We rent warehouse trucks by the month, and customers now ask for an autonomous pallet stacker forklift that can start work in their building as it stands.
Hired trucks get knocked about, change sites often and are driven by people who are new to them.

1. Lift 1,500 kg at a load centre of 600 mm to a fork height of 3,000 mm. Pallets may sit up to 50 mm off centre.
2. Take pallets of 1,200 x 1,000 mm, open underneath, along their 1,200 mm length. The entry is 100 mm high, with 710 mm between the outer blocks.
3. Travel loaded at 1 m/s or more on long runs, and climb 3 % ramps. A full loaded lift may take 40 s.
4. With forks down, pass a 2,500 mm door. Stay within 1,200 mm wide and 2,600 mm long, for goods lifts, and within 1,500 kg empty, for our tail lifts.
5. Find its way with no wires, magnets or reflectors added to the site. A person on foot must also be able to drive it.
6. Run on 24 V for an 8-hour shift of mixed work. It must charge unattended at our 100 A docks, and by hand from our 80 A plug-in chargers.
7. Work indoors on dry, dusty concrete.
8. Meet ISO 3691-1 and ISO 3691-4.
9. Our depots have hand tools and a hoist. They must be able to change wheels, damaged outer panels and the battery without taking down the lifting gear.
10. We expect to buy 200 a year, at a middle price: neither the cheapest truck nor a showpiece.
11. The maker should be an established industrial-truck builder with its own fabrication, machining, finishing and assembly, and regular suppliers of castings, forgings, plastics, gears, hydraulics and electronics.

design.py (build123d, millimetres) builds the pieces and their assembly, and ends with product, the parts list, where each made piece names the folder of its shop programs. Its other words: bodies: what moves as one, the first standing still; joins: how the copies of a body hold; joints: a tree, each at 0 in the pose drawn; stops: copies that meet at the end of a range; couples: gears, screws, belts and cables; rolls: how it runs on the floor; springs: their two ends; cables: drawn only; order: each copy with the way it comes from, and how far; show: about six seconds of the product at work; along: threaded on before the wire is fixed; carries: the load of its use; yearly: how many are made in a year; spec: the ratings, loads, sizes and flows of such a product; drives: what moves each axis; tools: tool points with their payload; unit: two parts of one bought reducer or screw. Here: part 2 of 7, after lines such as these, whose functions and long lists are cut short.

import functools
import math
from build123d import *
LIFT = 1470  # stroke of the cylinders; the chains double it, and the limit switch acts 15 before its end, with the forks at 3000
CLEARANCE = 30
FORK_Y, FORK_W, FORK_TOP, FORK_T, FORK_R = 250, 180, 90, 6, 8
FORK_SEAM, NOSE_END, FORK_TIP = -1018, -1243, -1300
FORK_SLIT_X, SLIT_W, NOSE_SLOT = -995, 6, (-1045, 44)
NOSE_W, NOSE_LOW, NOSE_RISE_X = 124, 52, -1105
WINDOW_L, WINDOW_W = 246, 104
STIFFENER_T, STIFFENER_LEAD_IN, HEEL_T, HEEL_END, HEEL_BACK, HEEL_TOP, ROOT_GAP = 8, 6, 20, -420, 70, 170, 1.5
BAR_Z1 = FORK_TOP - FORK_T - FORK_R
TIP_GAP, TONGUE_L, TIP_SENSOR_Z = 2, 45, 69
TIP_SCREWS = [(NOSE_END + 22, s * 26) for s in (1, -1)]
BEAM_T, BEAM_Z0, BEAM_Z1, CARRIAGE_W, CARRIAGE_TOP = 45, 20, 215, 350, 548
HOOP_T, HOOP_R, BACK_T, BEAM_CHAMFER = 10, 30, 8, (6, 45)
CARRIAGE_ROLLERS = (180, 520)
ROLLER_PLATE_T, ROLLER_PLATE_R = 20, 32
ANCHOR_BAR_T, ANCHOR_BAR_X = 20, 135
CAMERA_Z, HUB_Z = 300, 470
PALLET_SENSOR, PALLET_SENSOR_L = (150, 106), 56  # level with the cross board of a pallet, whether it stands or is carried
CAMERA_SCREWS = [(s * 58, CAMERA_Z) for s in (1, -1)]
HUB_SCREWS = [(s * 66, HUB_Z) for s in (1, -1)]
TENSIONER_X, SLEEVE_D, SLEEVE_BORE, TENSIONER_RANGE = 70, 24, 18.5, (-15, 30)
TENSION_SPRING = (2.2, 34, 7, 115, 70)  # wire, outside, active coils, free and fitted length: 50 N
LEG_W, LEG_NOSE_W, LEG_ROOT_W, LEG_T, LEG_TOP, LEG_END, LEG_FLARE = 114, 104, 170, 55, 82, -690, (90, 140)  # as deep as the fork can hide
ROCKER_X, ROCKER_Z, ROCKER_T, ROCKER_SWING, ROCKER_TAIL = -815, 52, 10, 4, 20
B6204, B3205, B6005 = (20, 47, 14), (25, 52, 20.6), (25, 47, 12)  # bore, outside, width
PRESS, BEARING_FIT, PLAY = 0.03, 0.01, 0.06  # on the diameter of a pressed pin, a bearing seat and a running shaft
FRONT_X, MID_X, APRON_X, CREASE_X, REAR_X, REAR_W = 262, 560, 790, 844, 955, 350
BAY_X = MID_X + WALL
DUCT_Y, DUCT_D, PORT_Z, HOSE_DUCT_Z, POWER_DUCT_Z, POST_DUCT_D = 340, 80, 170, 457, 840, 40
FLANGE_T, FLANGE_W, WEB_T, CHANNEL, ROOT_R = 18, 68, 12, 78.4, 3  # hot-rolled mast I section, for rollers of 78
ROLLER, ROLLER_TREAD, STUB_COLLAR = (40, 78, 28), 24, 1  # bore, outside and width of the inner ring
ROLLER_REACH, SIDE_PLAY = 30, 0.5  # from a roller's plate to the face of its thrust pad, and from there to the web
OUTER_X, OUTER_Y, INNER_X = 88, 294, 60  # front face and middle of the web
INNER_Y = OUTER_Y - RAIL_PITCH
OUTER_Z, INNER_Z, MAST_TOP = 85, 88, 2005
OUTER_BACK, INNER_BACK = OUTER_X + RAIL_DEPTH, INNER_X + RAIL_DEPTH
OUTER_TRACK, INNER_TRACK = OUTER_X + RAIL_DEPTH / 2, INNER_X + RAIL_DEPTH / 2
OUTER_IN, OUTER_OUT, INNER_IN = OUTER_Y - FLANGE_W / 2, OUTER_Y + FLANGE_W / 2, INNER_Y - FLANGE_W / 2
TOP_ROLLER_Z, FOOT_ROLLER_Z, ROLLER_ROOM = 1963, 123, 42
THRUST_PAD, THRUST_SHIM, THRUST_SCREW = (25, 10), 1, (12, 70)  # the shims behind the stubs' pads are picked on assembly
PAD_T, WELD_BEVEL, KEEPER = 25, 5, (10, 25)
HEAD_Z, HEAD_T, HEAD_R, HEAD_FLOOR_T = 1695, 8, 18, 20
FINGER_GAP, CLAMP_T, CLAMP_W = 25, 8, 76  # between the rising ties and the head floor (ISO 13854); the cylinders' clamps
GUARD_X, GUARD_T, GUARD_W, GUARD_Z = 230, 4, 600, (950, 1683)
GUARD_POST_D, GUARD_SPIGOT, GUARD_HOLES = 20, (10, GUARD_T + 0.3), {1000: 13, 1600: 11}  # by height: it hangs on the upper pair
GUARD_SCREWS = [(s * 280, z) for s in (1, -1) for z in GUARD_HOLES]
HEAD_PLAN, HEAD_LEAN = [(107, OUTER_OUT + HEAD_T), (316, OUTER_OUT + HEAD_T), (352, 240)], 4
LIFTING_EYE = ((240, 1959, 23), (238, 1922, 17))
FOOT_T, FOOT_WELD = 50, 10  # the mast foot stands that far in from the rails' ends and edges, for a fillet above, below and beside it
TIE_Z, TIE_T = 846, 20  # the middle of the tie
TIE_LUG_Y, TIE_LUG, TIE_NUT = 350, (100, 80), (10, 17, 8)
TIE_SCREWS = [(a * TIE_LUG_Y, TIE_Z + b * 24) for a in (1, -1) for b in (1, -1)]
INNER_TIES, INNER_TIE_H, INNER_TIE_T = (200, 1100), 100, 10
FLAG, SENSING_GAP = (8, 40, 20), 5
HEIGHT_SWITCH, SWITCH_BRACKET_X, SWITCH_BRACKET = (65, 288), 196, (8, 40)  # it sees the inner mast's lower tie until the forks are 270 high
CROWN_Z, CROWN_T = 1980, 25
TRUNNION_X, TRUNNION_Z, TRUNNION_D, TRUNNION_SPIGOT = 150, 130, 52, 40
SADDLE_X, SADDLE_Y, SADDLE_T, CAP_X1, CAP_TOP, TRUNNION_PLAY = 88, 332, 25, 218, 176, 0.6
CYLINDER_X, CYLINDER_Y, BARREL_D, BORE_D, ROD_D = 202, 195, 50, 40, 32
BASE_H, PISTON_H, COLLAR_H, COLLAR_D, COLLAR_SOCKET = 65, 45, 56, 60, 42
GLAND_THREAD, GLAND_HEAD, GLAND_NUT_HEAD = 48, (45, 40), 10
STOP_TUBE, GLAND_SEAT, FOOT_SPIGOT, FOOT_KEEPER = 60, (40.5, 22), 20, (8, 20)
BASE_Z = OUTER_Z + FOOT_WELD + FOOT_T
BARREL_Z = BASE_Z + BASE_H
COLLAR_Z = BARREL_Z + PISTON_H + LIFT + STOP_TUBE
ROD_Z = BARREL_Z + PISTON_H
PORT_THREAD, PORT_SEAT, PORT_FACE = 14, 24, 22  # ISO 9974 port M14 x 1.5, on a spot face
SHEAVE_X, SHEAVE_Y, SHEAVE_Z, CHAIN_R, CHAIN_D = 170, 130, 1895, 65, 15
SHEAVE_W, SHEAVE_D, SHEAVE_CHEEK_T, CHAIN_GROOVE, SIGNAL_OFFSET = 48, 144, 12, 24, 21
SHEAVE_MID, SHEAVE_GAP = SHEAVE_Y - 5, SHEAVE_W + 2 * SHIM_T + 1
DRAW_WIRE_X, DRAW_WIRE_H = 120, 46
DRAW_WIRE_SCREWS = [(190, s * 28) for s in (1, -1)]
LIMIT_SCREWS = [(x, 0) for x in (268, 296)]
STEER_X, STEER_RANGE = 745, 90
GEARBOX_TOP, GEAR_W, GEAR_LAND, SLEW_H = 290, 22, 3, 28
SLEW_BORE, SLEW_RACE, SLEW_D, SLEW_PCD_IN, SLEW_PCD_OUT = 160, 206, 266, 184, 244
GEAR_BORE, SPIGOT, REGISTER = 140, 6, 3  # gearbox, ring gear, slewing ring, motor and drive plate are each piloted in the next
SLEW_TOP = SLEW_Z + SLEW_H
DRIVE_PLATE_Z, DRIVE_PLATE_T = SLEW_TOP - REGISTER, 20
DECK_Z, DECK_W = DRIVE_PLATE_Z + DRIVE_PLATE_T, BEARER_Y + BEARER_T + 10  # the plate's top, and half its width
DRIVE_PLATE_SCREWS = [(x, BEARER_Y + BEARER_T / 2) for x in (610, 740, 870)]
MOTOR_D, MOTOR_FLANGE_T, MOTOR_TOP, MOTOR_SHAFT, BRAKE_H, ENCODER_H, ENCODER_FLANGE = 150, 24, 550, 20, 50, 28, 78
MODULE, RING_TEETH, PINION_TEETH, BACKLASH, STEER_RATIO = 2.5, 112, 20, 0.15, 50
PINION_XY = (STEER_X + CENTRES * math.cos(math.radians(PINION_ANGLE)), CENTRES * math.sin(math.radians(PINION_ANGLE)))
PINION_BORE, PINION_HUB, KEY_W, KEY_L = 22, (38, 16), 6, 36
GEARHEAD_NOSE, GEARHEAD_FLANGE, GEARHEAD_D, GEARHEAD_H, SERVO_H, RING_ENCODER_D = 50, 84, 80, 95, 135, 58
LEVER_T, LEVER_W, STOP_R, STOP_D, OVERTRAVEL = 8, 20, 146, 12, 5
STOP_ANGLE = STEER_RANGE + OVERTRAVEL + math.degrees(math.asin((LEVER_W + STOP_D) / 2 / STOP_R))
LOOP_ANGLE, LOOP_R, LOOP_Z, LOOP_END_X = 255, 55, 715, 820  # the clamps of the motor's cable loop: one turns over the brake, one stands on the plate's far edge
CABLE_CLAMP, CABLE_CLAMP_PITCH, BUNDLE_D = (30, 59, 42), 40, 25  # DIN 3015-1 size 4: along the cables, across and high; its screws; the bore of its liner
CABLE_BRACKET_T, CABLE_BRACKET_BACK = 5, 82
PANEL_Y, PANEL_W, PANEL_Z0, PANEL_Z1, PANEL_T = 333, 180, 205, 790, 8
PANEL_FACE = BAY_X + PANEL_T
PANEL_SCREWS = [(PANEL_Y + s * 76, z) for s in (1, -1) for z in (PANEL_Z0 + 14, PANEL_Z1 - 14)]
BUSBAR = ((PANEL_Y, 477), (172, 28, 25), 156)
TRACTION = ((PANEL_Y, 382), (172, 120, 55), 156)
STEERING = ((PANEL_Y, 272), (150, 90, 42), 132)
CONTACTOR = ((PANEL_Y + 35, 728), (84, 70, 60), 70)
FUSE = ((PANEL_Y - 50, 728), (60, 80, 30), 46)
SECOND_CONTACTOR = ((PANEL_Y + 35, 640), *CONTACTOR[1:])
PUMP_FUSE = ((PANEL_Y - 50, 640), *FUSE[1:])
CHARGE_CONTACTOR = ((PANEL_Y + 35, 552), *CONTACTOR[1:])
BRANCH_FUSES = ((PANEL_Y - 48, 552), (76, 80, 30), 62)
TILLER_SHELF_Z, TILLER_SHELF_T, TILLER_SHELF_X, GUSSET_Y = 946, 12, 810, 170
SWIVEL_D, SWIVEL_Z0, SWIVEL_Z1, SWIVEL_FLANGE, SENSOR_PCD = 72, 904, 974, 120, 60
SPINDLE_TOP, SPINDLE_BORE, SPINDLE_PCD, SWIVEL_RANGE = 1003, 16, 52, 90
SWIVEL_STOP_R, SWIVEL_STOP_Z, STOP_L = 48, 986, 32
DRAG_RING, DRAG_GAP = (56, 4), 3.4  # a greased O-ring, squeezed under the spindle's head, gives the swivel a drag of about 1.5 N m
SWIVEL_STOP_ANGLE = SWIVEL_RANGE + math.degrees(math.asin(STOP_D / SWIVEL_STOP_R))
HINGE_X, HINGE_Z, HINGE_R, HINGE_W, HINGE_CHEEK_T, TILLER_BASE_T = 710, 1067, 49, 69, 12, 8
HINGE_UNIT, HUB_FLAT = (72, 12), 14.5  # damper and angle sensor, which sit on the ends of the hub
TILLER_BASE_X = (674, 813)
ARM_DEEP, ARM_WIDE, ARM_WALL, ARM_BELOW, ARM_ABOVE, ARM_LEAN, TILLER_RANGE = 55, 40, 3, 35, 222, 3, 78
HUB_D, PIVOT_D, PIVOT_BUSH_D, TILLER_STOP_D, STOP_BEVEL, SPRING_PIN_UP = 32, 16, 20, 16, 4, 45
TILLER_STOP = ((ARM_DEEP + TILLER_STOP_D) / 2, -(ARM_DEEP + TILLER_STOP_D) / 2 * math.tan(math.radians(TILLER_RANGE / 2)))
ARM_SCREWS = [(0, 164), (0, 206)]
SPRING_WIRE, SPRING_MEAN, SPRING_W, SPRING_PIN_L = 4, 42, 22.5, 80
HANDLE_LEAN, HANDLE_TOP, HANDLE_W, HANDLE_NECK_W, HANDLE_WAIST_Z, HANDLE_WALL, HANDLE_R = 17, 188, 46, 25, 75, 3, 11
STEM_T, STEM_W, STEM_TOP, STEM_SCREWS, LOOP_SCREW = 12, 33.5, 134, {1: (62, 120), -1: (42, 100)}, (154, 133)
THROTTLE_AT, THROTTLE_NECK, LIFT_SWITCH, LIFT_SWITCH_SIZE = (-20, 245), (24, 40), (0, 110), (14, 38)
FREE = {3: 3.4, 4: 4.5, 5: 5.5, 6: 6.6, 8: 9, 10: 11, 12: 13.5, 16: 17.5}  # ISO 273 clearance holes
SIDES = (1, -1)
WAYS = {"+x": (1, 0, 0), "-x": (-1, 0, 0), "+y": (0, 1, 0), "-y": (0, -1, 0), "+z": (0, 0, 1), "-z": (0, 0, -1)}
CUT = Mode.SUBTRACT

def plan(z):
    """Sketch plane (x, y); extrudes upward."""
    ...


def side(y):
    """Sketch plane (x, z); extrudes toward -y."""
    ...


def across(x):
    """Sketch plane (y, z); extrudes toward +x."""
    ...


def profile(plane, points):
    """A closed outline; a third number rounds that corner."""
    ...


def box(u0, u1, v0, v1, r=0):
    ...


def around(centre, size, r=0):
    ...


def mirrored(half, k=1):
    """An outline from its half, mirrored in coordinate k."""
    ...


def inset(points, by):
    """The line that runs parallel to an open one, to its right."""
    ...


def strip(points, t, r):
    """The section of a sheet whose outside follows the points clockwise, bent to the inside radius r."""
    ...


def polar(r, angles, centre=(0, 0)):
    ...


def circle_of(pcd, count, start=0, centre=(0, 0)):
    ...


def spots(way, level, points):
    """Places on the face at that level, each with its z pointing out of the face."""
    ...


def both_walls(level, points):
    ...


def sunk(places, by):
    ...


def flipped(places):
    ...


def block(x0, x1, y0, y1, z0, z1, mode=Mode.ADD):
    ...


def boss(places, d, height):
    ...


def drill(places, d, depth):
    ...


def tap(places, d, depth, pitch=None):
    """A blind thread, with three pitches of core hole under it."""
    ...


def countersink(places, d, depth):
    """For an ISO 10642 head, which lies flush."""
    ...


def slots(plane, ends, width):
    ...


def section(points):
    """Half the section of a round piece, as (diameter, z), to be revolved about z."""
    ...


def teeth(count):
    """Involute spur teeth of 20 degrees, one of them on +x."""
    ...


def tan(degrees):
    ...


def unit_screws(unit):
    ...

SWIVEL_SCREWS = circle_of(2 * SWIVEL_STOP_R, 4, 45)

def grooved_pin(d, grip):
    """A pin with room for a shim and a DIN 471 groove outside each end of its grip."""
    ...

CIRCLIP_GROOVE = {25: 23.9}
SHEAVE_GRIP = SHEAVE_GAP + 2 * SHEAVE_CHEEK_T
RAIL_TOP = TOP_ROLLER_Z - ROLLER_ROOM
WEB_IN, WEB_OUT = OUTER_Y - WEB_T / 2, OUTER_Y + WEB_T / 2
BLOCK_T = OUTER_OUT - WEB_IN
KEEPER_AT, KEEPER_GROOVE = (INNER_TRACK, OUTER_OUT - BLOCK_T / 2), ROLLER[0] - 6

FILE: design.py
def make_roller_block():
    """Stands on the outer rail's end, and is welded to its web and flanges and to the head bracket."""
    with BuildPart() as part:
        extrude(profile(side(OUTER_OUT), box(OUTER_X, OUTER_BACK, RAIL_TOP, MAST_TOP)), BLOCK_T)
        drill(spots("+y", OUTER_OUT, [(INNER_TRACK, TOP_ROLLER_Z)]), ROLLER[0], BLOCK_T)
        drill(spots("+z", MAST_TOP, [KEEPER_AT]), KEEPER[0], MAST_TOP - TOP_ROLLER_Z)
    return part.part


PIN_HEAD, PIN_THREAD_L, SEAT_END = (46, 4), 22, STUB_COLLAR + ROLLER[2] - 0.5
PAD_FLOOR = ROLLER_REACH - THRUST_PAD[1]


def roller_pin_section(bore):
    d, end, floor, (head, top) = ROLLER[0] - PLAY, -BLOCK_T - SEAT_END, -BLOCK_T - PAD_FLOOR + THRUST_SHIM, PIN_HEAD
    z0, z1 = [-BLOCK_T / 2 + s * (KEEPER[0] / 2 + 0.1) for s in (-1, 1)]
    pocket, free = THRUST_PAD[0] + PLAY, FREE[THRUST_SCREW[0]]
    return section([(pocket + 1, end), (d - 4, end), (d, end + 2), (d, z0), (KEEPER_GROOVE, z0), (KEEPER_GROOVE, z1), (d, z1), (d, 0), (head, 0), (head, top - 1), (head - 2, top),
                    (bore, top), (bore, top - PIN_THREAD_L), (free, top - PIN_THREAD_L), (free, floor), (pocket, floor), (pocket, end + 0.5)])


def make_roller_pin():
    """Slides in by hand, and the keeper screw enters its groove; the screw down its middle sets the thrust pad against the inner rail's web."""
    with BuildPart() as part:
        revolve(roller_pin_section(THRUST_SCREW[0]), Axis.Z)
    return part.part


def make_roller_stub():
    """Fitted in a reamed hole up to its collar, and welded from behind, in the groove that its chamfer leaves; its end holds a thrust pad."""
    d, shank, pocket, floor, back = ROLLER[0] + PRESS, ROLLER[0] - PRESS, THRUST_PAD[0] - PRESS, PAD_FLOOR - THRUST_SHIM, 1 - WEB_T
    with BuildPart() as part:
        revolve(section([(12, back), (shank - 2 * WELD_BEVEL, back), (shank, back + WELD_BEVEL), (shank, 0), (50, 0), (50, STUB_COLLAR), (d, STUB_COLLAR), (d, SEAT_END - 1), (d - 2, SEAT_END),
                         (pocket + 1, SEAT_END), (pocket, SEAT_END - 0.5), (pocket, floor), (12, floor)]), Axis.Z)
    return part.part


def make_thrust_pad():
    """Slides on the greased web, and guides mast and carriage sideways."""
    d, high = THRUST_PAD
    with BuildPart() as part:
        revolve(section([(0, 0), (d - 1.6, 0), (d, 0.8), (d, high - 0.8), (d - 1.6, high), (0, high)]), Axis.Z)
    return part.part


def make_trunnion_pad():
    with BuildPart() as part:
        extrude(profile(side(WEB_OUT + PAD_T), box(OUTER_X + FLANGE_T + ROOT_R, OUTER_BACK - FLANGE_T - ROOT_R, OUTER_Z, 215)), PAD_T)
        drill(spots("+y", WEB_OUT + PAD_T, [(TRUNNION_X, TRUNNION_Z)]), TRUNNION_SPIGOT, PAD_T)
    return part.part


def make_trunnion():
    """Welded from behind, in the groove that its chamfer leaves, before its pad goes on the rail; so the pad's face stays flat for the shims."""
    end, d, journal = SADDLE_Y + SADDLE_T + 5 - WEB_OUT - PAD_T, TRUNNION_SPIGOT - 0.3, TRUNNION_D - TRUNNION_PLAY
    with BuildPart() as part:
        revolve(section([(0, 1 - PAD_T), (d - 2 * WELD_BEVEL, 1 - PAD_T), (d, 1 - PAD_T + WELD_BEVEL), (d, 0), (journal, 0), (journal, end - 2), (journal - 4, end), (0, end)]), Axis.Z)
    return part.part


CYLINDERS = [(CYLINDER_X, s * CYLINDER_Y) for s in SIDES]
REAR_ANCHORS = [(SHEAVE_X + CHAIN_R, s * SHEAVE_Y) for s in SIDES]
FRONT_ANCHORS = [(SHEAVE_X - CHAIN_R, s * SHEAVE_Y) for s in SIDES]
SIGNAL_Y = SHEAVE_Y - SIGNAL_OFFSET
RISERS = [(215, s * (SIGNAL_Y - 8)) for s in SIDES]
TENSIONERS, RETURNS = [[(TENSIONER_X, s * y) for s in SIDES] for y in (SIGNAL_Y, 55)]
CLAMP_HOLES = [(56, s * 22) for s in SIDES]
CLAMP_SCREWS = [(x + a, y + b) for x, y in CYLINDERS for a, b in CLAMP_HOLES]
TIE_BACK = INNER_BACK - FLANGE_T + INNER_TIE_T
FLOOR_X, FOOT_X = TIE_BACK + FINGER_GAP, INNER_BACK - 4
FOOT_KEEPERS = [(y, BASE_Z - FOOT_SPIGOT / 2) for _, y in CYLINDERS]
MAST_GLAND_D, BAR_DUCT_D = 20, 25


def make_mast_foot():
    """Deep enough to carry both cylinders as a beam, so that its welds to the rails bear shear and little bending."""
    x0, end = OUTER_BACK - FLANGE_T, OUTER_OUT - FOOT_WELD
    with BuildPart() as part:
        extrude(profile(plan(BASE_Z - FOOT_T), mirrored([(FOOT_X, INNER_IN), (x0, INNER_IN + 14), (x0, OUTER_IN), (OUTER_BACK, OUTER_IN), (OUTER_BACK, end), (250, end, 15)])), FOOT_T)
        drill(spots("+z", BASE_Z, CYLINDERS), FOOT_SPIGOT + 0.5, FOOT_T)
        drill(spots("-x", FOOT_X, FOOT_KEEPERS), FOOT_KEEPER[0], CYLINDER_X - FOOT_X)
        tap(spots("+z", BASE_Z, DRAW_WIRE_SCREWS), 6, 14)
    return part.part


def make_switch_bracket():
    (y, z), (t, wide) = HEIGHT_SWITCH, SWITCH_BRACKET
    with BuildPart() as part:
        extrude(profile(across(SWITCH_BRACKET_X), [(y - wide / 2, BASE_Z), (y + wide / 2, BASE_Z), (y + wide / 2, z + wide / 2, 10), (y - wide / 2, z + wide / 2, 10)]), t)
        drill(spots("-x", SWITCH_BRACKET_X, [HEIGHT_SWITCH]), 18.5, t)
    return part.part


def make_mast_tie():
    clear, seat, (y0, y1) = CYLINDER_X + BARREL_D / 2 + 10, FRONT_X - TIE_T, [TIE_LUG_Y + s * TIE_LUG[0] / 2 for s in (-1, 1)]
    with BuildPart() as part:
        extrude(profile(plan(TIE_Z), mirrored([(clear, OUTER_IN - 35, 15), (OUTER_BACK, OUTER_IN), (OUTER_BACK, OUTER_OUT), (seat - 10, y1 - 10), (seat, y1 - 10), (seat, y0), (FRONT_X, y0)])),
                TIE_T / 2, both=True)
    return part.part


def make_tie_lug():
    with BuildPart() as part:
        extrude(profile(across(FRONT_X - TIE_T), around((TIE_LUG_Y, TIE_Z), TIE_LUG, 10)), TIE_T)
        drill(spots("+x", FRONT_X, TIE_SCREWS[:2]), FREE[10], TIE_T)
    return part.part


def make_head_bracket():
    """Its back leans in toward the top; each side has a lifting eye and a corner cut away for the top roller."""
    (x0, y), corner, rear = HEAD_PLAN
    lean = Plane(Pos(rear[0], 0, HEAD_Z) * Rot(0, -HEAD_LEAN, 0) * Pos(-rear[0], 0, 0))
    root, high = corner[0] - 22, MAST_TOP - HEAD_Z
    foot, head = [lean.from_local_coords((root, 0, z)) for z in (0, high)]
    with BuildPart() as part:
        extrude(profile(lean, strip(mirrored([(root, y), corner, rear]), HEAD_T, HEAD_R)), high)
        for face in (y, HEAD_T - y):
            extrude(profile(side(face), [(x0, foot.Z), (foot.X, foot.Z), (head.X, head.Z), (168, head.Z), (168, RAIL_TOP, 32), (x0, RAIL_TOP)]), HEAD_T, dir=(0, -1, 0))
        (ax, az, ar), (bx, bz, br) = LIFTING_EYE
        taper = math.degrees(math.asin((ar - br) / math.hypot(ax - bx, az - bz)))
        up = math.degrees(math.atan2(az - bz, ax - bx))
        with BuildSketch(Plane.XZ):
            with BuildLine():
                top = CenterArc((ax, az), ar, up - 90 - taper, 180 + 2 * taper)
                low = CenterArc((bx, bz), br, up + 90 + taper, 180 - 2 * taper)
                Line(top @ 1, low @ 0)
                Line(low @ 1, top @ 0)
            make_face()
        extrude(amount=y, both=True, mode=CUT)
    return part.part


def make_head_floor():
    """Each cylinder stands in an open slot: with its clamp undone it tilts, and is drawn out upward past the raised crown."""
    _, first, second, _ = [(x - HEAD_FLOOR_T * tan(HEAD_LEAN), y) for x, y in inset([*HEAD_PLAN, (HEAD_PLAN[2][0], 0)], HEAD_T)]
    top, half, end = HEAD_Z + HEAD_FLOOR_T, COLLAR_D / 2, CYLINDER_X + 38
    with BuildPart() as part:
        extrude(profile(plan(HEAD_Z), mirrored([(FLOOR_X, CYLINDER_Y - half), (end, CYLINDER_Y - half, 25), (end, CYLINDER_Y + half, 25), (FLOOR_X, CYLINDER_Y + half), (FLOOR_X, OUTER_IN),
                                                (OUTER_BACK, OUTER_IN), (OUTER_BACK, OUTER_OUT), (*first, 20), (*second, 20)])), HEAD_FLOOR_T)
        drill(spots("+z", top, REAR_ANCHORS), FREE[16], HEAD_FLOOR_T)
        drill(spots("+z", top, RISERS), MAST_GLAND_D, HEAD_FLOOR_T)
        drill(spots("+z", top, CLAMP_SCREWS), 8, HEAD_FLOOR_T)
        drill(spots("+z", top, LIMIT_SCREWS), 5, HEAD_FLOOR_T)
    return part.part


def make_cylinder_clamp():
    """It reaches more than half way round the barrel."""
    x0, x1 = FLOOR_X - CYLINDER_X, CLAMP_HOLES[0][0] + 14
    with BuildPart() as part:
        extrude(profile(plan(HEAD_Z - CLAMP_T), mirrored([(x0, CLAMP_W / 2, 3), (x1, CLAMP_W / 2, 10)])), CLAMP_T)
        drill([Pos(0, 0, HEAD_Z)], BARREL_D + 0.6, CLAMP_T)
        drill(spots("+z", HEAD_Z, CLAMP_HOLES), FREE[8], CLAMP_T)
    return part.part


def make_guard_post():
    """Its spigot passes the guard, so that the screw draws its washer onto steel and the sheet floats."""
    shoulder, (d, long) = GUARD_X - OUTER_BACK, GUARD_SPIGOT
    with BuildPart() as part:
        revolve(section([(0, 0), (GUARD_POST_D, 0), (GUARD_POST_D, shoulder), (d, shoulder), (d, shoulder + long), (0, shoulder + long)]), Axis.Z)
        tap([Pos(0, 0, shoulder + long)], 6, 14)
    return part.part


def make_mast_guard():
    """Keeps the operator's hands out of the mast (ISO 3691-1); it is notched for the chain anchors and the limit switch, and its holes leave it room to grow."""
    z0, z1 = GUARD_Z
    with BuildPart() as part:
        extrude(profile(across(GUARD_X), mirrored([(GUARD_W / 2, z0, 12), (GUARD_W / 2, z1, 12), (SHEAVE_Y + 20, z1, 4), (SHEAVE_Y + 20, z1 - 48, 10), (SHEAVE_Y - 20, z1 - 48, 10),
                                                   (SHEAVE_Y - 20, z1, 4), (48, z1, 4), (48, z1 - 25, 10)], 0)), GUARD_T)
        for y, z in GUARD_SCREWS:
            drill(spots("+x", GUARD_X + GUARD_T, [(y, z)]), GUARD_HOLES[z], GUARD_T)
    return part.part


# ================================================================ inner mast
RAIL_BOTTOM = FOOT_ROLLER_Z + ROLLER_ROOM
INNER_WEB_IN, INNER_WEB_OUT = INNER_Y - WEB_T / 2, INNER_Y + WEB_T / 2


def rail_foot_blank():
    """x as in the truck, and y up from the rail's end."""
    low = INNER_Z - RAIL_BOTTOM
    with BuildPart() as part:
        extrude(profile(plan(0), [(INNER_X, 0), (INNER_X, low, 10), (INNER_BACK + 6, low, 25), (INNER_BACK + 6, -20, 20), (INNER_BACK, 0)]), WEB_T)
        drill(spots("+z", WEB_T, [(OUTER_TRACK, -ROLLER_ROOM)]), ROLLER[0], WEB_T)
    return part.part


def make_rail_foot():
    """Carries the foot roller below the inner rail's end; bevelled from both sides, it is welded right through to the web and the flanges' ends."""
    with BuildPart() as part:
        add(rail_foot_blank())
        for z, s in ((0, 1), (WEB_T, -1)):
            extrude(profile(across(0), [(0, z), (-WELD_BEVEL, z), (0, z + s * WELD_BEVEL)]), 2 * INNER_BACK, dir=(1, 0, 0), mode=CUT)
    return part.part


def make_inner_tie():
    with BuildPart() as part:
        block(TIE_BACK - INNER_TIE_T, TIE_BACK, -INNER_IN, INNER_IN, 0, INNER_TIE_H)
    return part.part


def make_limit_flag():
    """It stands out from the lower tie, so that the limit switch sees nothing else on the way up."""
    with BuildPart() as part:
        block(TIE_BACK, TIE_BACK + FLAG[0], -FLAG[1] / 2, FLAG[1] / 2, INNER_TIES[0], INNER_TIES[0] + FLAG[2])
    return part.part


def make_crown():
    """Ties both flanges of each rail; its front horns stop the carriage, whose roller plates rise through the gaps behind them."""
    x0, x1, gap = INNER_X + FLANGE_T, INNER_BACK - FLANGE_T, ROLLER_PLATE_Y - ROLLER_PLATE_T - 5
    with BuildPart() as part:
        extrude(profile(plan(CROWN_Z), mirrored([(INNER_TRACK - 9, gap - 60, 20), (INNER_X, gap - 20, 20), (INNER_X, INNER_IN), (x0, INNER_IN), (x0, gap, 5), (x1, gap, 5), (x1, INNER_IN),
                                                 (INNER_BACK, INNER_IN), (INNER_BACK, OUTER_IN - 4), (250, OUTER_IN - 4, 20), (280, 170, 20)])), CROWN_T)
        countersink(spots("+z", MAST_TOP, CYLINDERS), 12, CROWN_T)
    return part.part


def make_sheave_cheek():
    with BuildPart() as part:
        extrude(profile(side(SHEAVE_CHEEK_T), [(SHEAVE_X - 45, CROWN_Z), (SHEAVE_X - 28, SHEAVE_Z - 30, 24), (SHEAVE_X + 28, SHEAVE_Z - 30, 24), (SHEAVE_X + 45, CROWN_Z)]), SHEAVE_CHEEK_T)
        drill(spots("+y", SHEAVE_CHEEK_T, [(SHEAVE_X, SHEAVE_Z)]), B3205[0], SHEAVE_CHEEK_T)
    return part.part


def make_sheave():
    """A wide groove for the leaf chain, and a narrow one for the carriage's sensor cable."""
    w, seat, deep = SHEAVE_W / 2, B3205[1] - BEARING_FIT, B3205[2]
    chain, cable = SHEAVE_Y - SHEAVE_MID, SIGNAL_Y - SHEAVE_MID
    root, bed, half = 2 * CHAIN_R - CHAIN_D, 2 * CHAIN_R - 8, CHAIN_GROOVE / 2
    with BuildPart() as part:
        revolve(section([(seat + 1, -w), (SHEAVE_D - 2, -w), (SHEAVE_D, 1 - w), (SHEAVE_D, cable - 4.5), (bed, cable - 4.5), (bed, cable + 4.5), (SHEAVE_D, cable + 4.5),
                         (SHEAVE_D, chain - half), (root, chain - half), (root, chain + half), (SHEAVE_D, chain + half), (SHEAVE_D, w - 1), (SHEAVE_D - 2, w), (seat + 1, w),
                         (seat, w - 0.5), (seat, w - deep), (seat - 6, w - deep), (seat - 6, deep - w), (seat, deep - w), (seat, 0.5 - w)]), Axis.Z)
    return part.part


def make_sheave_pin():
    with BuildPart() as part:
        revolve(grooved_pin(B3205[0] - PRESS, SHEAVE_GRIP), Axis.Z)
    return part.part


# ================================================================ lift cylinders
PILOT = 12  # it keeps the weld clear of the piston
SEAL_GROOVE, GUIDE_GROOVE = (32, 10, 16), (37, 26, 36)  # diameter, from, to
PISTON_NOSE, PISTON_STUD = (14, 3), (16, 24)  # diameter, length
OIL_WAY_X, OIL_WAY_D, LEAD_IN = -12, 8, 1

PORT_DEPTH = PORT_FACE - OIL_WAY_X + 2


def make_cylinder_base():
    """It stands on a grooved spigot. The oil comes up beside the piston's nose, and so reaches its whole underside at rest."""
    port, d = spots("+x", PORT_FACE, [(0, PORT_Z - BASE_Z)]), FOOT_SPIGOT
    z0, z1 = [-d / 2 + s * (FOOT_KEEPER[0] / 2 + 0.5) for s in (-1, 1)]
    with BuildPart() as part:
        revolve(section([(0, -d), (d - 3, -d), (d, 1.5 - d), (d, z0), (d - 4, z0), (d - 4, z1), (d, z1), (d, 0), (BARREL_D - 2, 0), (BARREL_D, 1), (BARREL_D, BASE_H - PILOT - 2),
                         (BARREL_D - 4, BASE_H - PILOT), (BORE_D - 0.3, BASE_H - PILOT), (BORE_D - 0.3, BASE_H - 0.5), (BORE_D - 1.3, BASE_H), (0, BASE_H)]), Axis.Z)
        drill([Pos(OIL_WAY_X, 0, BASE_H)], OIL_WAY_D, BASE_H - (PORT_Z - BASE_Z))
        drill(flipped(port), PORT_SEAT, BARREL_D / 2 - PORT_FACE)
        drill(port, PORT_THREAD, 16)
        drill(port, PORT_THREAD - 1.5, PORT_DEPTH)
        with Locations(*sunk(port, PORT_DEPTH)):
            Cone(0, (PORT_THREAD - 1.5) / 2, (PORT_THREAD - 1.5) / 2 * tan(31), align=(Align.CENTER, Align.CENTER, Align.MAX), mode=CUT)
    return part.part


BARREL_L = COLLAR_Z - BARREL_Z + PILOT


def make_cylinder_barrel():
    """Honed tube, with lead-ins for the seal and a seat for the gland, which is ground after welding; the room above the piston breathes through the hole under the gland."""
    seat, deep = GLAND_SEAT
    with BuildPart() as part:
        revolve(section([(BORE_D, 0), (BARREL_D, 0), (BARREL_D, BARREL_L), (BORE_D + 2 * LEAD_IN, BARREL_L), (seat, BARREL_L - LEAD_IN + (seat - BORE_D) / 2), (seat, BARREL_L - deep),
                         (BORE_D, BARREL_L - deep - 1)]), Axis.Z)
        drill(spots("+x", BARREL_D / 2, [(0, BARREL_L - STOP_TUBE - 12)]), 3, BARREL_D / 2)
    return part.part


def make_cylinder_collar():
    """It only holds the ring nut, and centres nothing. Its long socket puts the weld between the gland's seat and the piston's travel."""
    socket = BARREL_D + 0.3
    with BuildPart() as part:
        revolve(section([(socket, -COLLAR_SOCKET), (COLLAR_D - 2, -COLLAR_SOCKET), (COLLAR_D, 1 - COLLAR_SOCKET), (COLLAR_D, COLLAR_H - 1), (COLLAR_D - 2, COLLAR_H), (GLAND_THREAD, COLLAR_H),
                         (GLAND_THREAD, 0), (socket, 0)]), Axis.Z)
    return part.part


def make_cylinder_gland():
    """Its spigot alone centres it, in the barrel's seat; its head stands clear of the collar, and holds the wiper; its tube stops the piston well short of the rod's guide."""
    (head, top), bore, free = GLAND_HEAD, ROD_D + 0.1, ROD_D + 1
    spigot, long, tube = GLAND_SEAT[0] - PLAY, GLAND_SEAT[1] - 3, BORE_D - 1
    with BuildPart() as part:
        revolve(section([(free + 1, -STOP_TUBE), (tube - 1, -STOP_TUBE), (tube, 0.5 - STOP_TUBE), (tube, -long - 1.5), (spigot, -long), (spigot, 0), (head, 0), (head, top - 1),
                         (head - 2, top), (bore, top), (bore, top - 4), (ROD_D + 5, top - 4), (ROD_D + 5, top - 8), (bore, top - 8), (bore, 1), (free, 0), (free, 0.5 - STOP_TUBE)]), Axis.Z)
    return part.part


def make_gland_nut():
    """It presses the gland's head onto the barrel's end with its flat face, and stands clear of the rod; a pin spanner takes the two holes."""
    low, neck, relief, bore = GLAND_HEAD[1], COLLAR_H + 1, GLAND_THREAD - 2.4, ROD_D + 3
    top = neck + GLAND_NUT_HEAD
    with BuildPart() as part:
        revolve(section([(bore, low), (GLAND_THREAD - 3, low), (GLAND_THREAD, low + 1.5), (GLAND_THREAD, neck - 4), (relief, neck - 4), (relief, neck), (COLLAR_D, neck), (COLLAR_D, top - 1),
                         (COLLAR_D - 2, top), (bore, top)]), Axis.Z)
        drill(spots("+z", top, circle_of(GLAND_THREAD, 2)), 5, 5)
    return part.part


def make_piston():
    """It runs on its guide ring, clear of the bore; a pin spanner screws its stud into the rod, so that no hole passes the seal."""
    d, (nose, low), (stud, long) = BORE_D - 0.4, PISTON_NOSE, PISTON_STUD
    grooves = [p for g, z0, z1 in (SEAL_GROOVE, GUIDE_GROOVE) for p in ((d, z0), (g, z0), (g, z1), (d, z1))]
    relief, top = stud - 3, PISTON_H + long
    with BuildPart() as part:
        revolve(section([(0, 0), (nose, 0), (nose, low), (d - 2, low), (d, low + 1), *grooves, (d, PISTON_H - 0.5), (d - 1, PISTON_H), (relief, PISTON_H), (relief, PISTON_H + 4),
                         (stud, PISTON_H + 4), (stud, top - 1.5), (relief, top), (0, top)]), Axis.Z)
        drill(spots("-z", low, circle_of(22, 2)), 5, 4)
    return part.part


def make_piston_rod():
    """Hard-chromed bar."""
    length = CROWN_Z - ROD_Z
    with BuildPart() as part:
        boss([Location()], ROD_D, length)
        tap([Pos(0, 0, length)], 12, 24)
        tap([Rot(180, 0, 0)], PISTON_STUD[0], PISTON_STUD[1] + 3)
    return part.part


# ================================================================ carriage and forks
ROLLER_PLATE_Y = INNER_WEB_IN - SIDE_PLAY - ROLLER_REACH
FORK_INSIDE = FORK_W / 2 - FORK_T
FORK_CABLE = (FORK_W / 2 - 22, FORK_TOP - FORK_T - 3.5)  # near the fork's inner edge, and high
PALLET_SENSORS = [(s * PALLET_SENSOR[0], PALLET_SENSOR[1]) for s in SIDES]


def make_carriage_beam():
    """Each leg and the heels beside it pass through an arch; the fork's lead is laid up into a notch in its roof."""
    y0, y1 = [FORK_Y + s * (FORK_INSIDE + ROOT_GAP) for s in (-1, 1)]
    heel, (notch0, notch1) = FORK_Y + FORK_INSIDE - HEEL_T, [FORK_Y - FORK_CABLE[0] + v for v in (-6, 22)]
    with BuildPart() as part:
        extrude(profile(across(0), mirrored([(y0, CLEARANCE), (y0, BAR_Z1), (notch0, BAR_Z1), (notch0, FORK_TOP, 5), (notch1, FORK_TOP, 5), (notch1, LEG_TOP), (heel, LEG_TOP), (heel, BAR_Z1),
                                             (y1, BAR_Z1), (y1, BEAM_Z0), (CARRIAGE_W - BEAM_CHAMFER[0], BEAM_Z0), (CARRIAGE_W, BEAM_Z0 + BEAM_CHAMFER[1]), (CARRIAGE_W, BEAM_Z1)], 0)), BEAM_T)
        drill(spots("-x", 0, PALLET_SENSORS), 18, BEAM_T)
    return part.part


def make_carriage_hoop():
    with BuildPart() as part:
        extrude(profile(across(0), strip(mirrored([(-CARRIAGE_W, BEAM_Z1), (-CARRIAGE_W, CARRIAGE_TOP)], 0), HOOP_T, HOOP_R)), BEAM_T)
    return part.part


def make_carriage_plate():
    w = CARRIAGE_W - HOOP_T
    with BuildPart() as part:
        extrude(profile(across(0), mirrored([(w, BEAM_Z1), (w, CARRIAGE_TOP - HOOP_T, HOOP_R)], 0)), BACK_T)
        extrude(profile(across(0), box(-170, 170, CAMERA_Z + 50, HUB_Z - 40, 25)), BACK_T, mode=CUT)
        extrude(profile(across(0), around((0, CAMERA_Z), (90, 24), 8)), BACK_T, mode=CUT)
        drill(spots("+x", BACK_T, CAMERA_SCREWS + HUB_SCREWS), 5, BACK_T)
    return part.part


def make_roller_plate():
    """Its shoulder meets the crown at full lift."""
    (z0, z1), (x0, x1), shoulder = [z + s * ROLLER_PLATE_R for z, s in zip(CARRIAGE_ROLLERS, (-1, 1))], [INNER_TRACK + s * ROLLER_PLATE_R for s in (-1, 1)], CROWN_Z - LIFT
    with BuildPart() as part:
        extrude(profile(side(ROLLER_PLATE_Y), [(BEAM_T, z0 - 10), (x1, z0 - 10, 30), (x1, z1 + 4, 28), (x0, z1 + 4, 28), (x0, shoulder, 5), (BACK_T, shoulder), (BACK_T, BEAM_Z1), (BEAM_T, BEAM_Z1)]), ROLLER_PLATE_T)
        drill(spots("+y", ROLLER_PLATE_Y, [(INNER_TRACK, z) for z in CARRIAGE_ROLLERS]), ROLLER[0], ROLLER_PLATE_T)
    return part.part


BAR_DUCTS = [(HEEL_BACK + 18, s * 168) for s in SIDES] + RETURNS
ANCHOR_BAR_TOP = BEAM_Z1 + ANCHOR_BAR_T


def make_anchor_bar():
    y = ROLLER_PLATE_Y - ROLLER_PLATE_T
    with BuildPart() as part:
        extrude(profile(plan(BEAM_Z1), box(BACK_T, ANCHOR_BAR_X, -y, y)), ANCHOR_BAR_T)
        drill(spots("+z", ANCHOR_BAR_TOP, FRONT_ANCHORS), FREE[16], ANCHOR_BAR_T)
        drill(spots("+z", ANCHOR_BAR_TOP, BAR_DUCTS), BAR_DUCT_D, ANCHOR_BAR_T)
        drill(spots("+z", ANCHOR_BAR_TOP, TENSIONERS), SLEEVE_D + 0.5, ANCHOR_BAR_T)
        drill(spots("-z", BEAM_Z1, [(DRAW_WIRE_X, 0)]), 6, ANCHOR_BAR_T)
    return part.part


SLEEVE_TOP, SLEEVE_SEAT = ANCHOR_BAR_TOP - TENSIONER_RANGE[0], BEAM_Z1 - TENSION_SPRING[4]


def tension_sleeve_section(mouth):
    guide, shoulder, rim = SLEEVE_D + 4, BEAM_Z1 - TENSIONER_RANGE[1], TENSION_SPRING[1] + 2
    return section([(SLEEVE_BORE + 2, SLEEVE_SEAT - 4), (rim, SLEEVE_SEAT - 4), (rim, SLEEVE_SEAT), (guide, SLEEVE_SEAT), (guide, shoulder), (SLEEVE_D, shoulder), (SLEEVE_D, SLEEVE_TOP - 0.5),
                    (SLEEVE_D - 1, SLEEVE_TOP), (mouth, SLEEVE_TOP), *[(mouth, SLEEVE_TOP - 15), (SLEEVE_BORE, SLEEVE_TOP - 15)] * (mouth > SLEEVE_BORE), (SLEEVE_BORE, SLEEVE_SEAT - 3)])


def make_tension_sleeve():
    """Its gland grips a cable that runs over the sheave, and its spring keeps that taut however the chains stretch."""
    with BuildPart() as part:
        revolve(tension_sleeve_section(MAST_GLAND_D), Axis.Z)
    return part.part


def make_coil_spring(size):
    wire, outside, _, _, fitted = size
    return make_ring(outside - 2 * wire, outside, fitted)


def make_fork():
    with BuildPart() as part:
        extrude(profile(across(FORK_SEAM), strip(mirrored([(-FORK_W / 2, CLEARANCE), (-FORK_W / 2, FORK_TOP)], 0), FORK_T, FORK_R)), -FORK_SEAM)
        extrude(profile(plan(FORK_TOP - FORK_T), around((ROCKER_X, 0), (WINDOW_L, WINDOW_W), 14)), FORK_T, mode=CUT)
        for s in SIDES:
            block(FORK_SLIT_X - SLIT_W / 2, FORK_SLIT_X + SLIT_W / 2, s * (FORK_INSIDE - FORK_R - 2), s * FORK_W / 2, CLEARANCE, FORK_TOP, CUT)
    return part.part


def make_fork_heel():
    """It runs through the carriage beam and hooks up behind it."""
    with BuildPart() as part:
        extrude(profile(side(HEEL_T), [(HEEL_END, CLEARANCE), (HEEL_BACK, CLEARANCE, 20), (HEEL_BACK, HEEL_TOP - 50, 40), (BEAM_T + 8, HEEL_TOP), (BEAM_T, HEEL_TOP), (BEAM_T, BAR_Z1), (HEEL_END, BAR_Z1)]), HEEL_T)
    return part.part


STIFFENER_L = HEEL_END - FORK_SEAM - 4


def fork_stiffener_blank():
    """x along the fork, and y up from its lower edge."""
    with BuildPart() as part:
        extrude(profile(plan(0), box(-STIFFENER_L / 2, STIFFENER_L / 2, 0, BAR_Z1 - CLEARANCE)), STIFFENER_T)
    return part.part


def make_fork_stiffener():
    """It runs on from the heel, past the window, to the nose; its bevel leads the fork over the leg."""
    with BuildPart() as part:
        add(fork_stiffener_blank())
        chamfer(part.edges().filter_by(Axis.X).group_by(Axis.Z)[-1].sort_by(Axis.Y)[0], STIFFENER_LEAD_IN)
    return part.part


def make_fork_nose():
    """The fork's section, drawn in to NOSE_W, with flanges that rise toward the tip."""
    bend = FORK_R + FORK_T
    root, end = Vector(FORK_SEAM, FORK_W / 2 - bend), Vector(NOSE_END, NOSE_W / 2 - bend)
    along, length = (end - root).normalized(), (end - root).length
    out = Vector(along.Y, -along.X)
    with BuildPart() as part:
        with BuildPart():
            extrude(profile(Plane(root, out, -along), strip([(-5, FORK_TOP), (bend, FORK_TOP), (bend, CLEARANCE)], FORK_T, FORK_R)), -length)
            split(bisect_by=Plane(root, z_dir=out))
            extrude(profile(Plane(root, along, out), [(FORK_SEAM - NOSE_RISE_X, CLEARANCE), (length, CLEARANCE), (length, NOSE_LOW)]), bend + 1, mode=CUT)
            mirror(about=Plane.XZ)
        extrude(profile(plan(FORK_TOP - FORK_T), mirrored([(root.X, root.Y), (end.X, end.Y)])), FORK_T)
        extrude(slots(plan(FORK_TOP - FORK_T), [[(NOSE_SLOT[0], s * NOSE_SLOT[1] / 2) for s in SIDES]], SLIT_W), FORK_T, mode=CUT)
        countersink(spots("+z", FORK_TOP, TIP_SCREWS), 6, FORK_T)
    return part.part


TIP_PARTING = (FORK_TOP + NOSE_LOW) / 2
TIP_BEZEL, TIP_THREAD = 16, 22


def fork_tip_blank():
    x0, mid = NOSE_END - TIP_GAP, TIP_PARTING
    with BuildPart() as part:
        loft([profile(across(x), around((0, z), size, r)) for x, z, size, r in (
            (x0, mid, (NOSE_W - 2, FORK_TOP - NOSE_LOW), 12), (x0 - 28, mid, (NOSE_W - 12, 33), 11), (FORK_TIP, mid - 1, (NOSE_W - 26, 27), 9))])
        block(x0, NOSE_END + TONGUE_L, -38, 38, NOSE_LOW + 6, FORK_TOP - FORK_T)
        fillet(part.faces().filter_by(Axis.X).sort_by(SortBy.AREA).filter_by(lambda f: f.inner_wires())[0].inner_wires()[0].edges(), 1)
    return part.part


def make_fork_tip():
    """Houses the photoelectric sensor; its tongue is screwed under the nose."""
    mouth = spots("-x", FORK_TIP, [(0, TIP_SENSOR_Z)])
    with BuildPart() as part:
        add(fork_tip_blank())
        with Locations(*mouth):
            Cone(0, TIP_BEZEL / 2, TIP_BEZEL / 2, align=(Align.CENTER, Align.CENTER, Align.MAX), mode=CUT)
        drill(mouth, 12, TIP_THREAD + 2)
        drill(mouth, 11, NOSE_END + TONGUE_L - FORK_TIP)
        tap(spots("+z", FORK_TOP - FORK_T, TIP_SCREWS), 6, 13)
    return part.part


# ================================================================ drive plate and steering gears (origin: the steering axis, on the floor)
RING_SCREWS = circle_of(SLEW_PCD_IN, 8, 22.5)
SLEW_SCREWS = circle_of(SLEW_PCD_OUT, 8, 22.5)
PINION_AT = (PINION_XY[0] - STEER_X, PINION_XY[1])
RING_ENCODER_AT = (PINION_AT[0], -PINION_AT[1])
GEARHEAD_HOLES = [(a * 33, b * 33) for a in SIDES for b in SIDES]
LIFTING_HOLES = [(0, s * 178) for s in SIDES]  # for two eye bolts
CABLE_CLAMP_HOLES = [(0, s * CABLE_CLAMP_PITCH / 2) for s in SIDES]
CLAMP_SEAT = Location(Plane((LOOP_END_X - STEER_X, DECK_W, DECK_Z - DRIVE_PLATE_T / 2), WAYS["+z"], WAYS["+y"]))
LEVER_SCREWS = [(SLEW_PCD_IN / 2, s * 13) for s in SIDES]
STEER_STOPS = polar(STOP_R, (STOP_ANGLE, -STOP_ANGLE))
LEVER_Z = SLEW_TOP + MOTOR_FLANGE_T
PINION_Z, PINION_W = GEARBOX_TOP - 1, GEAR_W + 2


DRIVE_BORES = [(PINION_AT, GEARHEAD_NOSE), (RING_ENCODER_AT, RING_ENCODER_D)]


def drive_plate_blank(stock):
    with BuildPart() as part:
        extrude(profile(plan(DRIVE_PLATE_Z), box(BAY_X + 4 - STEER_X, 170, -DECK_W, DECK_W, 15)), DRIVE_PLATE_T)
        drill(spots("+z", DECK_Z, [(0, 0)]), SLEW_RACE + 6, DRIVE_PLATE_T)
        drill(spots("+z", DECK_Z, [(x - STEER_X, y) for x, y in mirrored(DRIVE_PLATE_SCREWS)]), FREE[10], DRIVE_PLATE_T)
        countersink(spots("+z", DECK_Z, SLEW_SCREWS), 8, DRIVE_PLATE_T)
        for centre, d in DRIVE_BORES:
            drill(spots("+z", DECK_Z, [centre]), d - 2 * stock, DRIVE_PLATE_T)
            drill(spots("+z", DECK_Z, [(centre[0] + x, centre[1] + y) for x, y in GEARHEAD_HOLES]), 6, DRIVE_PLATE_T)
        drill(spots("+z", DECK_Z, STEER_STOPS), STOP_D - PRESS, DRIVE_PLATE_T)
        drill(spots("+z", DECK_Z, LIFTING_HOLES), 10, DRIVE_PLATE_T)
        tap([CLAMP_SEAT * Pos(*p) for p in CABLE_CLAMP_HOLES], 6, 12)
    return part.part


def make_drive_plate():
    """The slewing ring's register and the two bores, which set the gears' centres, are cut in one set-up."""
    with BuildPart() as part:
        add(drive_plate_blank(0))
        drill(spots("-z", DRIVE_PLATE_Z, [(0, 0)]), SLEW_D + PLAY, REGISTER)
    return part.part


def ring_gear_hub():
    """Its bore takes the gearbox's spigot, and its own spigot enters the slewing ring."""
    land, d = GEAR_W + GEAR_LAND, SLEW_BORE - PLAY
    return [(SLEW_RACE - 2, GEAR_W), (SLEW_RACE - 2, land), (d, land), (d, land + SPIGOT - 1), (d - 2, land + SPIGOT), (GEAR_BORE, land + SPIGOT), (GEAR_BORE, 1), (GEAR_BORE + 2, 0)]


def ring_gear_blank():
    d = MODULE * (RING_TEETH + 2)
    return section([(d, 0), (d, GEAR_W), *ring_gear_hub()])


def make_ring_gear():
    with BuildPart() as part:
        extrude(teeth(RING_TEETH), GEAR_W, dir=(0, 0, 1))
        drill([Pos(0, 0, GEAR_W)], SLEW_RACE - 2, GEAR_W)
        revolve(section([(SLEW_RACE - 2, 0), *ring_gear_hub()]), Axis.Z)
        drill(spots("+z", GEAR_W + GEAR_LAND, RING_SCREWS), FREE[8], GEAR_W + GEAR_LAND)
    return part.part


PINION_H = PINION_W + PINION_HUB[1]
KEYWAY_TO, KEY_SEAT = PINION_BORE / 2 + 2.8, PINION_BORE / 2 - 3.5  # DIN 6885, 6 x 6; its flank bears 72 MPa at the peak torque


def pinion_blank():
    d, hub = MODULE * (PINION_TEETH + 2), PINION_HUB[0]
    return section([(PINION_BORE, 0), (d, 0), (d, PINION_W), (hub, PINION_W), (hub, PINION_H), (PINION_BORE + 1, PINION_H), (PINION_BORE, PINION_H - 0.5)])


def make_pinion():
    with BuildPart() as part:
        extrude(teeth(PINION_TEETH), PINION_W, dir=(0, 0, 1))
        boss([Pos(0, 0, PINION_W)], *PINION_HUB)
        drill([Pos(0, 0, PINION_H)], PINION_BORE, PINION_H)
        chamfer(part.edges().filter_by(GeomType.CIRCLE).filter_by(lambda e: e.radius < PINION_BORE / 2 + 1).sort_by(Axis.Z)[-1], 0.5)
        block(0, KEYWAY_TO, -KEY_W / 2, KEY_W / 2, 0, PINION_H, CUT)
    return part.part


def make_steering_stop_lever():
    """Meets a stop pin OVERTRAVEL beyond each end of the steering range, and so spares the motor's cables."""
    x0 = MOTOR_D / 2 + 4
    with BuildPart() as part:
        extrude(profile(plan(LEVER_Z), mirrored([(x0, 25, 4), (x0 + 26, 25, 4), (x0 + 38, LEVER_W / 2, 8), (STOP_R + 10, LEVER_W / 2, 4)])), LEVER_T)
        drill(spots("+z", LEVER_Z + LEVER_T, LEVER_SCREWS), FREE[8], LEVER_T)
    return part.part


def make_cable_bracket():
    """Its foot lies round the encoder's flange, under two of the brake's screws; its shelf carries the turning clamp of the motor's cables."""
    t, back, half, top = CABLE_BRACKET_T, CABLE_BRACKET_BACK, CABLE_CLAMP[1] / 2, LOOP_Z - CABLE_CLAMP[2] / 2
    flat = back - 3 * t
    with BuildPart() as part:
        extrude(profile(Plane.XZ, strip([(flat, top), (back, top), (back, BRAKE_TOP), (flat, BRAKE_TOP)], t, t)), half, both=True)
        extrude(profile(plan(top - t), mirrored([(LOOP_R - CABLE_CLAMP[0] / 2, half, 10), (flat, half)])), t)
        extrude(profile(plan(BRAKE_TOP), [(flat, half), (44, 53, 8), (28, 53, 8), (28, 0), (3, 0), (3, -66, 8), (20, -66, 8), (flat, -half)]), t)
        drill([Pos(0, 0, BRAKE_TOP + t)], ENCODER_FLANGE + 2, t)
        drill([Rot(0, 0, -LOOP_ANGLE) * p for p in spots("+z", BRAKE_TOP + t, BRAKE_SCREWS[1:])], FREE[6], t)
        drill([Pos(LOOP_R, 0) * p for p in spots("+z", top, CABLE_CLAMP_HOLES)], 6, t)
    return part.part


def make_controller_plate():
    """Carries the power electronics, and passes their heat to the bulkhead."""
    with BuildPart() as part:
        extrude(profile(across(BAY_X), box(PANEL_Y - PANEL_W / 2, PANEL_Y + PANEL_W / 2, PANEL_Z0, PANEL_Z1, 8)), PANEL_T)
        drill(spots("+x", PANEL_FACE, PANEL_SCREWS), FREE[6], PANEL_T)
        drill(spots("+x", PANEL_FACE, PANEL_UNIT_SCREWS), 5, PANEL_T)
    return part.part


PANEL_UNIT_SCREWS = [p for unit in (TRACTION, STEERING, BUSBAR, CONTACTOR, SECOND_CONTACTOR, CHARGE_CONTACTOR, FUSE, PUMP_FUSE, BRANCH_FUSES) for p in unit_screws(unit)]

# ================================================================ tiller
ARM, ON_ARM = Pos(HINGE_X, 0, HINGE_Z) * Rot(0, ARM_LEAN, 0), Pos(0, 0, ARM_ABOVE) * Rot(0, HANDLE_LEAN, 0)
HANDLE, STOP_BAR = ARM * ON_ARM, ARM * Pos(TILLER_STOP[0], 0, TILLER_STOP[1])
SWIVEL_PINS = polar(SWIVEL_STOP_R, (180 - SWIVEL_STOP_ANGLE, 180 + SWIVEL_STOP_ANGLE))
SWIVEL_DOG = spots("-x", -SWIVEL_D / 2, [(0, SWIVEL_STOP_Z)])
SENSOR_SCREWS = circle_of(SENSOR_PCD, 2)
SPINDLE_SCREWS = circle_of(SPINDLE_PCD, 4, 45)
CHEEK_IN = HINGE_W - HINGE_CHEEK_T
HINGE_UNIT_Y = CHEEK_IN - 0.5 - HINGE_UNIT[1]
SPRING_Y = HINGE_UNIT_Y - 1 - SPRING_W / 2
SHELF_TOP = TILLER_SHELF_Z + TILLER_SHELF_T


def make_swivel_housing():
    seat, deep, z0, z1 = B6005[1] - BEARING_FIT, B6005[2], SWIVEL_Z0, SWIVEL_Z1
    with BuildPart() as part:
        revolve(section([(seat + 1, z0), (SWIVEL_D - 2, z0), (SWIVEL_D, z0 + 1), (SWIVEL_D, SHELF_TOP), (SWIVEL_FLANGE, SHELF_TOP), (SWIVEL_FLANGE, z1),
                         (seat + 1, z1), (seat, z1 - 0.5), (seat, z1 - deep), (seat - 6, z1 - deep), (seat - 6, z0 + deep), (seat, z0 + deep), (seat, z0 + 0.5)]), Axis.Z)
        countersink(spots("+z", z1, SWIVEL_SCREWS), 8, z1 - SHELF_TOP)
        drill(spots("+z", z1, SWIVEL_PINS), STOP_D - PRESS, z1 - SHELF_TOP)
        tap(spots("-z", z0, SENSOR_SCREWS), 4, 9)
    return part.part


def make_tiller_spindle():
    """Hollow, for the tiller's cable; a pin in the side of its head meets those of the housing."""
    d, groove, z0, under = B6005[0] + BEARING_FIT, CIRCLIP_GROOVE[B6005[0]], SWIVEL_Z0 - 20, SWIVEL_Z1 + DRAG_GAP
    with BuildPart() as part:
        revolve(section([(SPINDLE_BORE, z0), (d - 2, z0), (d, z0 + 1), (d, SWIVEL_Z0 - 1.3), (groove, SWIVEL_Z0 - 1.3), (groove, SWIVEL_Z0), (d, SWIVEL_Z0), (d, SWIVEL_Z1), (d + 6, SWIVEL_Z1),
                         (d + 6, SWIVEL_Z1 + 1), (DRAG_RING[0], SWIVEL_Z1 + 1), (DRAG_RING[0], under), (SWIVEL_D, under), (SWIVEL_D, SPINDLE_TOP), (SPINDLE_BORE, SPINDLE_TOP)]), Axis.Z)
        tap(spots("+z", SPINDLE_TOP, SPINDLE_SCREWS), 8, 15)
        drill(SWIVEL_DOG, STOP_D - PRESS, STOP_L / 2)
        drill(SWIVEL_DOG, STOP_D - 0.2, STOP_L / 2 + 3)
    return part.part


def make_tiller_base():
    top = SPINDLE_TOP + TILLER_BASE_T
    with BuildPart() as part:
        extrude(profile(plan(SPINDLE_TOP), box(*TILLER_BASE_X, -CHEEK_IN, CHEEK_IN)), TILLER_BASE_T)
        drill([Pos(STEER_X, 0) * p for p in spots("+z", top, SPINDLE_SCREWS)], FREE[8], TILLER_BASE_T)
        extrude(slots(plan(SPINDLE_TOP), [((STEER_X - 34, 0), (STEER_X, 0))], SPINDLE_BORE + 2), TILLER_BASE_T, mode=CUT)
    return part.part


def make_tiller_cheek():
    x0, x1 = TILLER_BASE_X
    with BuildPart() as part:
        with BuildSketch(side(HINGE_CHEEK_T)):
            with BuildLine():
                crown = CenterArc((HINGE_X, HINGE_Z), HINGE_R, 35, 155)
                FilletPolyline(crown @ 0, (x1 - 52, HINGE_Z - 2), (x1, HINGE_Z - 38), (x1, SPINDLE_TOP), radius=16)
                Polyline((x1, SPINDLE_TOP), (x0, SPINDLE_TOP), crown @ 1)
            make_face()
        extrude(amount=HINGE_CHEEK_T)
        drill(spots("+y", HINGE_CHEEK_T, [(HINGE_X, HINGE_Z)]), PIVOT_D, HINGE_CHEEK_T)
        drill(spots("+y", HINGE_CHEEK_T, [(STOP_BAR.position.X, STOP_BAR.position.Z)]), TILLER_STOP_D + 0.2, HINGE_CHEEK_T)
    return part.part


def make_tiller_stop():
    """The arm's back meets it below the hinge when upright, and above the hinge when lowered.
    It passes through both cheeks and is welded from outside only, in the grooves that its chamfers leave, so that no bead meets damper or sensor."""
    with BuildPart() as part:
        revolve(section(mirrored([(0, HINGE_W), (TILLER_STOP_D - 2 * STOP_BEVEL, HINGE_W), (TILLER_STOP_D, HINGE_W - STOP_BEVEL)])), Axis.Z)
    return part.part


def make_pivot_pin():
    d = PIVOT_D - PLAY
    with BuildPart() as part:
        revolve(section(mirrored([(0, HINGE_W), (d - 1.6, HINGE_W), (d, HINGE_W - 0.8)])), Axis.Z)
        tap([Pos(0, 0, HINGE_W), Pos(0, 0, -HINGE_W) * Rot(180, 0, 0)], 8, 16)
    return part.part


def make_pivot_cap():
    with BuildPart() as part:
        boss([Location()], 2 * HINGE_R - 8, 3)
        drill([Pos(0, 0, 3)], FREE[8], 3)
    return part.part


def tube(plane, size, wall, length):
    """A length of hollow section, with the outside corners of twice its wall."""
    extrude(profile(plane, around((0, 0), size, 2 * wall)), length)
    extrude(profile(plane, around((0, 0), [v - 2 * wall for v in size], wall)), length, mode=CUT)


def make_tiller_arm():
    with BuildPart() as part:
        tube(plan(-ARM_BELOW), (ARM_DEEP, ARM_WIDE), ARM_WALL, ARM_BELOW + ARM_ABOVE + ARM_DEEP)
        split(bisect_by=Plane(ON_ARM).offset(-0.5), keep=Keep.BOTTOM)
        drill(spots("+y", ARM_WIDE / 2, [(0, 0)]), HUB_D, ARM_WIDE)
        drill(spots("+y", ARM_WIDE / 2, [(0, SPRING_PIN_UP)]), 8 - PRESS, ARM_WIDE)
        drill(spots("+y", ARM_WIDE / 2, ARM_SCREWS), FREE[6], ARM_WIDE)
    return part.part


def make_tiller_hub():
    """The flats at its ends drive the damper and the angle sensor."""
    z, d = CHEEK_IN - 0.5, HUB_D - 0.2
    with BuildPart() as part:
        revolve(section(mirrored([(PIVOT_BUSH_D - PRESS, z - 0.5), (PIVOT_BUSH_D + 1, z), (d - 2, z), (d, z - 1)])), Axis.Z)
        for s in SIDES:
            block(HUB_FLAT, d, -d, d, s * HINGE_UNIT_Y, s * z, CUT)
    return part.part

def make_tiller_stem():
    """Screwed into the arm; both shells of the head are screwed to it."""
    top = (ON_ARM * Pos(0, 0, STEM_TOP)).position
    middle = [(0, ARM_SCREWS[0][1] - 14), (0, ARM_ABOVE), (top.X, top.Z)]
    with BuildPart() as part:
        extrude(profile(Plane.XZ, strip(inset(middle, -STEM_T / 2), STEM_T, 2 * STEM_T)), STEM_W / 2, both=True)
        tap(both_walls(STEM_W / 2, ARM_SCREWS), 6, 11)
        drill([ON_ARM * p for p in spots("+x", STEM_T / 2, [(0, z) for s in SIDES for z in STEM_SCREWS[s]])], 5, STEM_T)
    return part.part


LIFT_SWITCHES, LOOP_SCREWS = both_walls(HANDLE_W, [LIFT_SWITCH]), mirrored([LOOP_SCREW], 0)
WELL_D, LOOP_WELL_D, WELL_WALL = 10.5, 6.4, 2
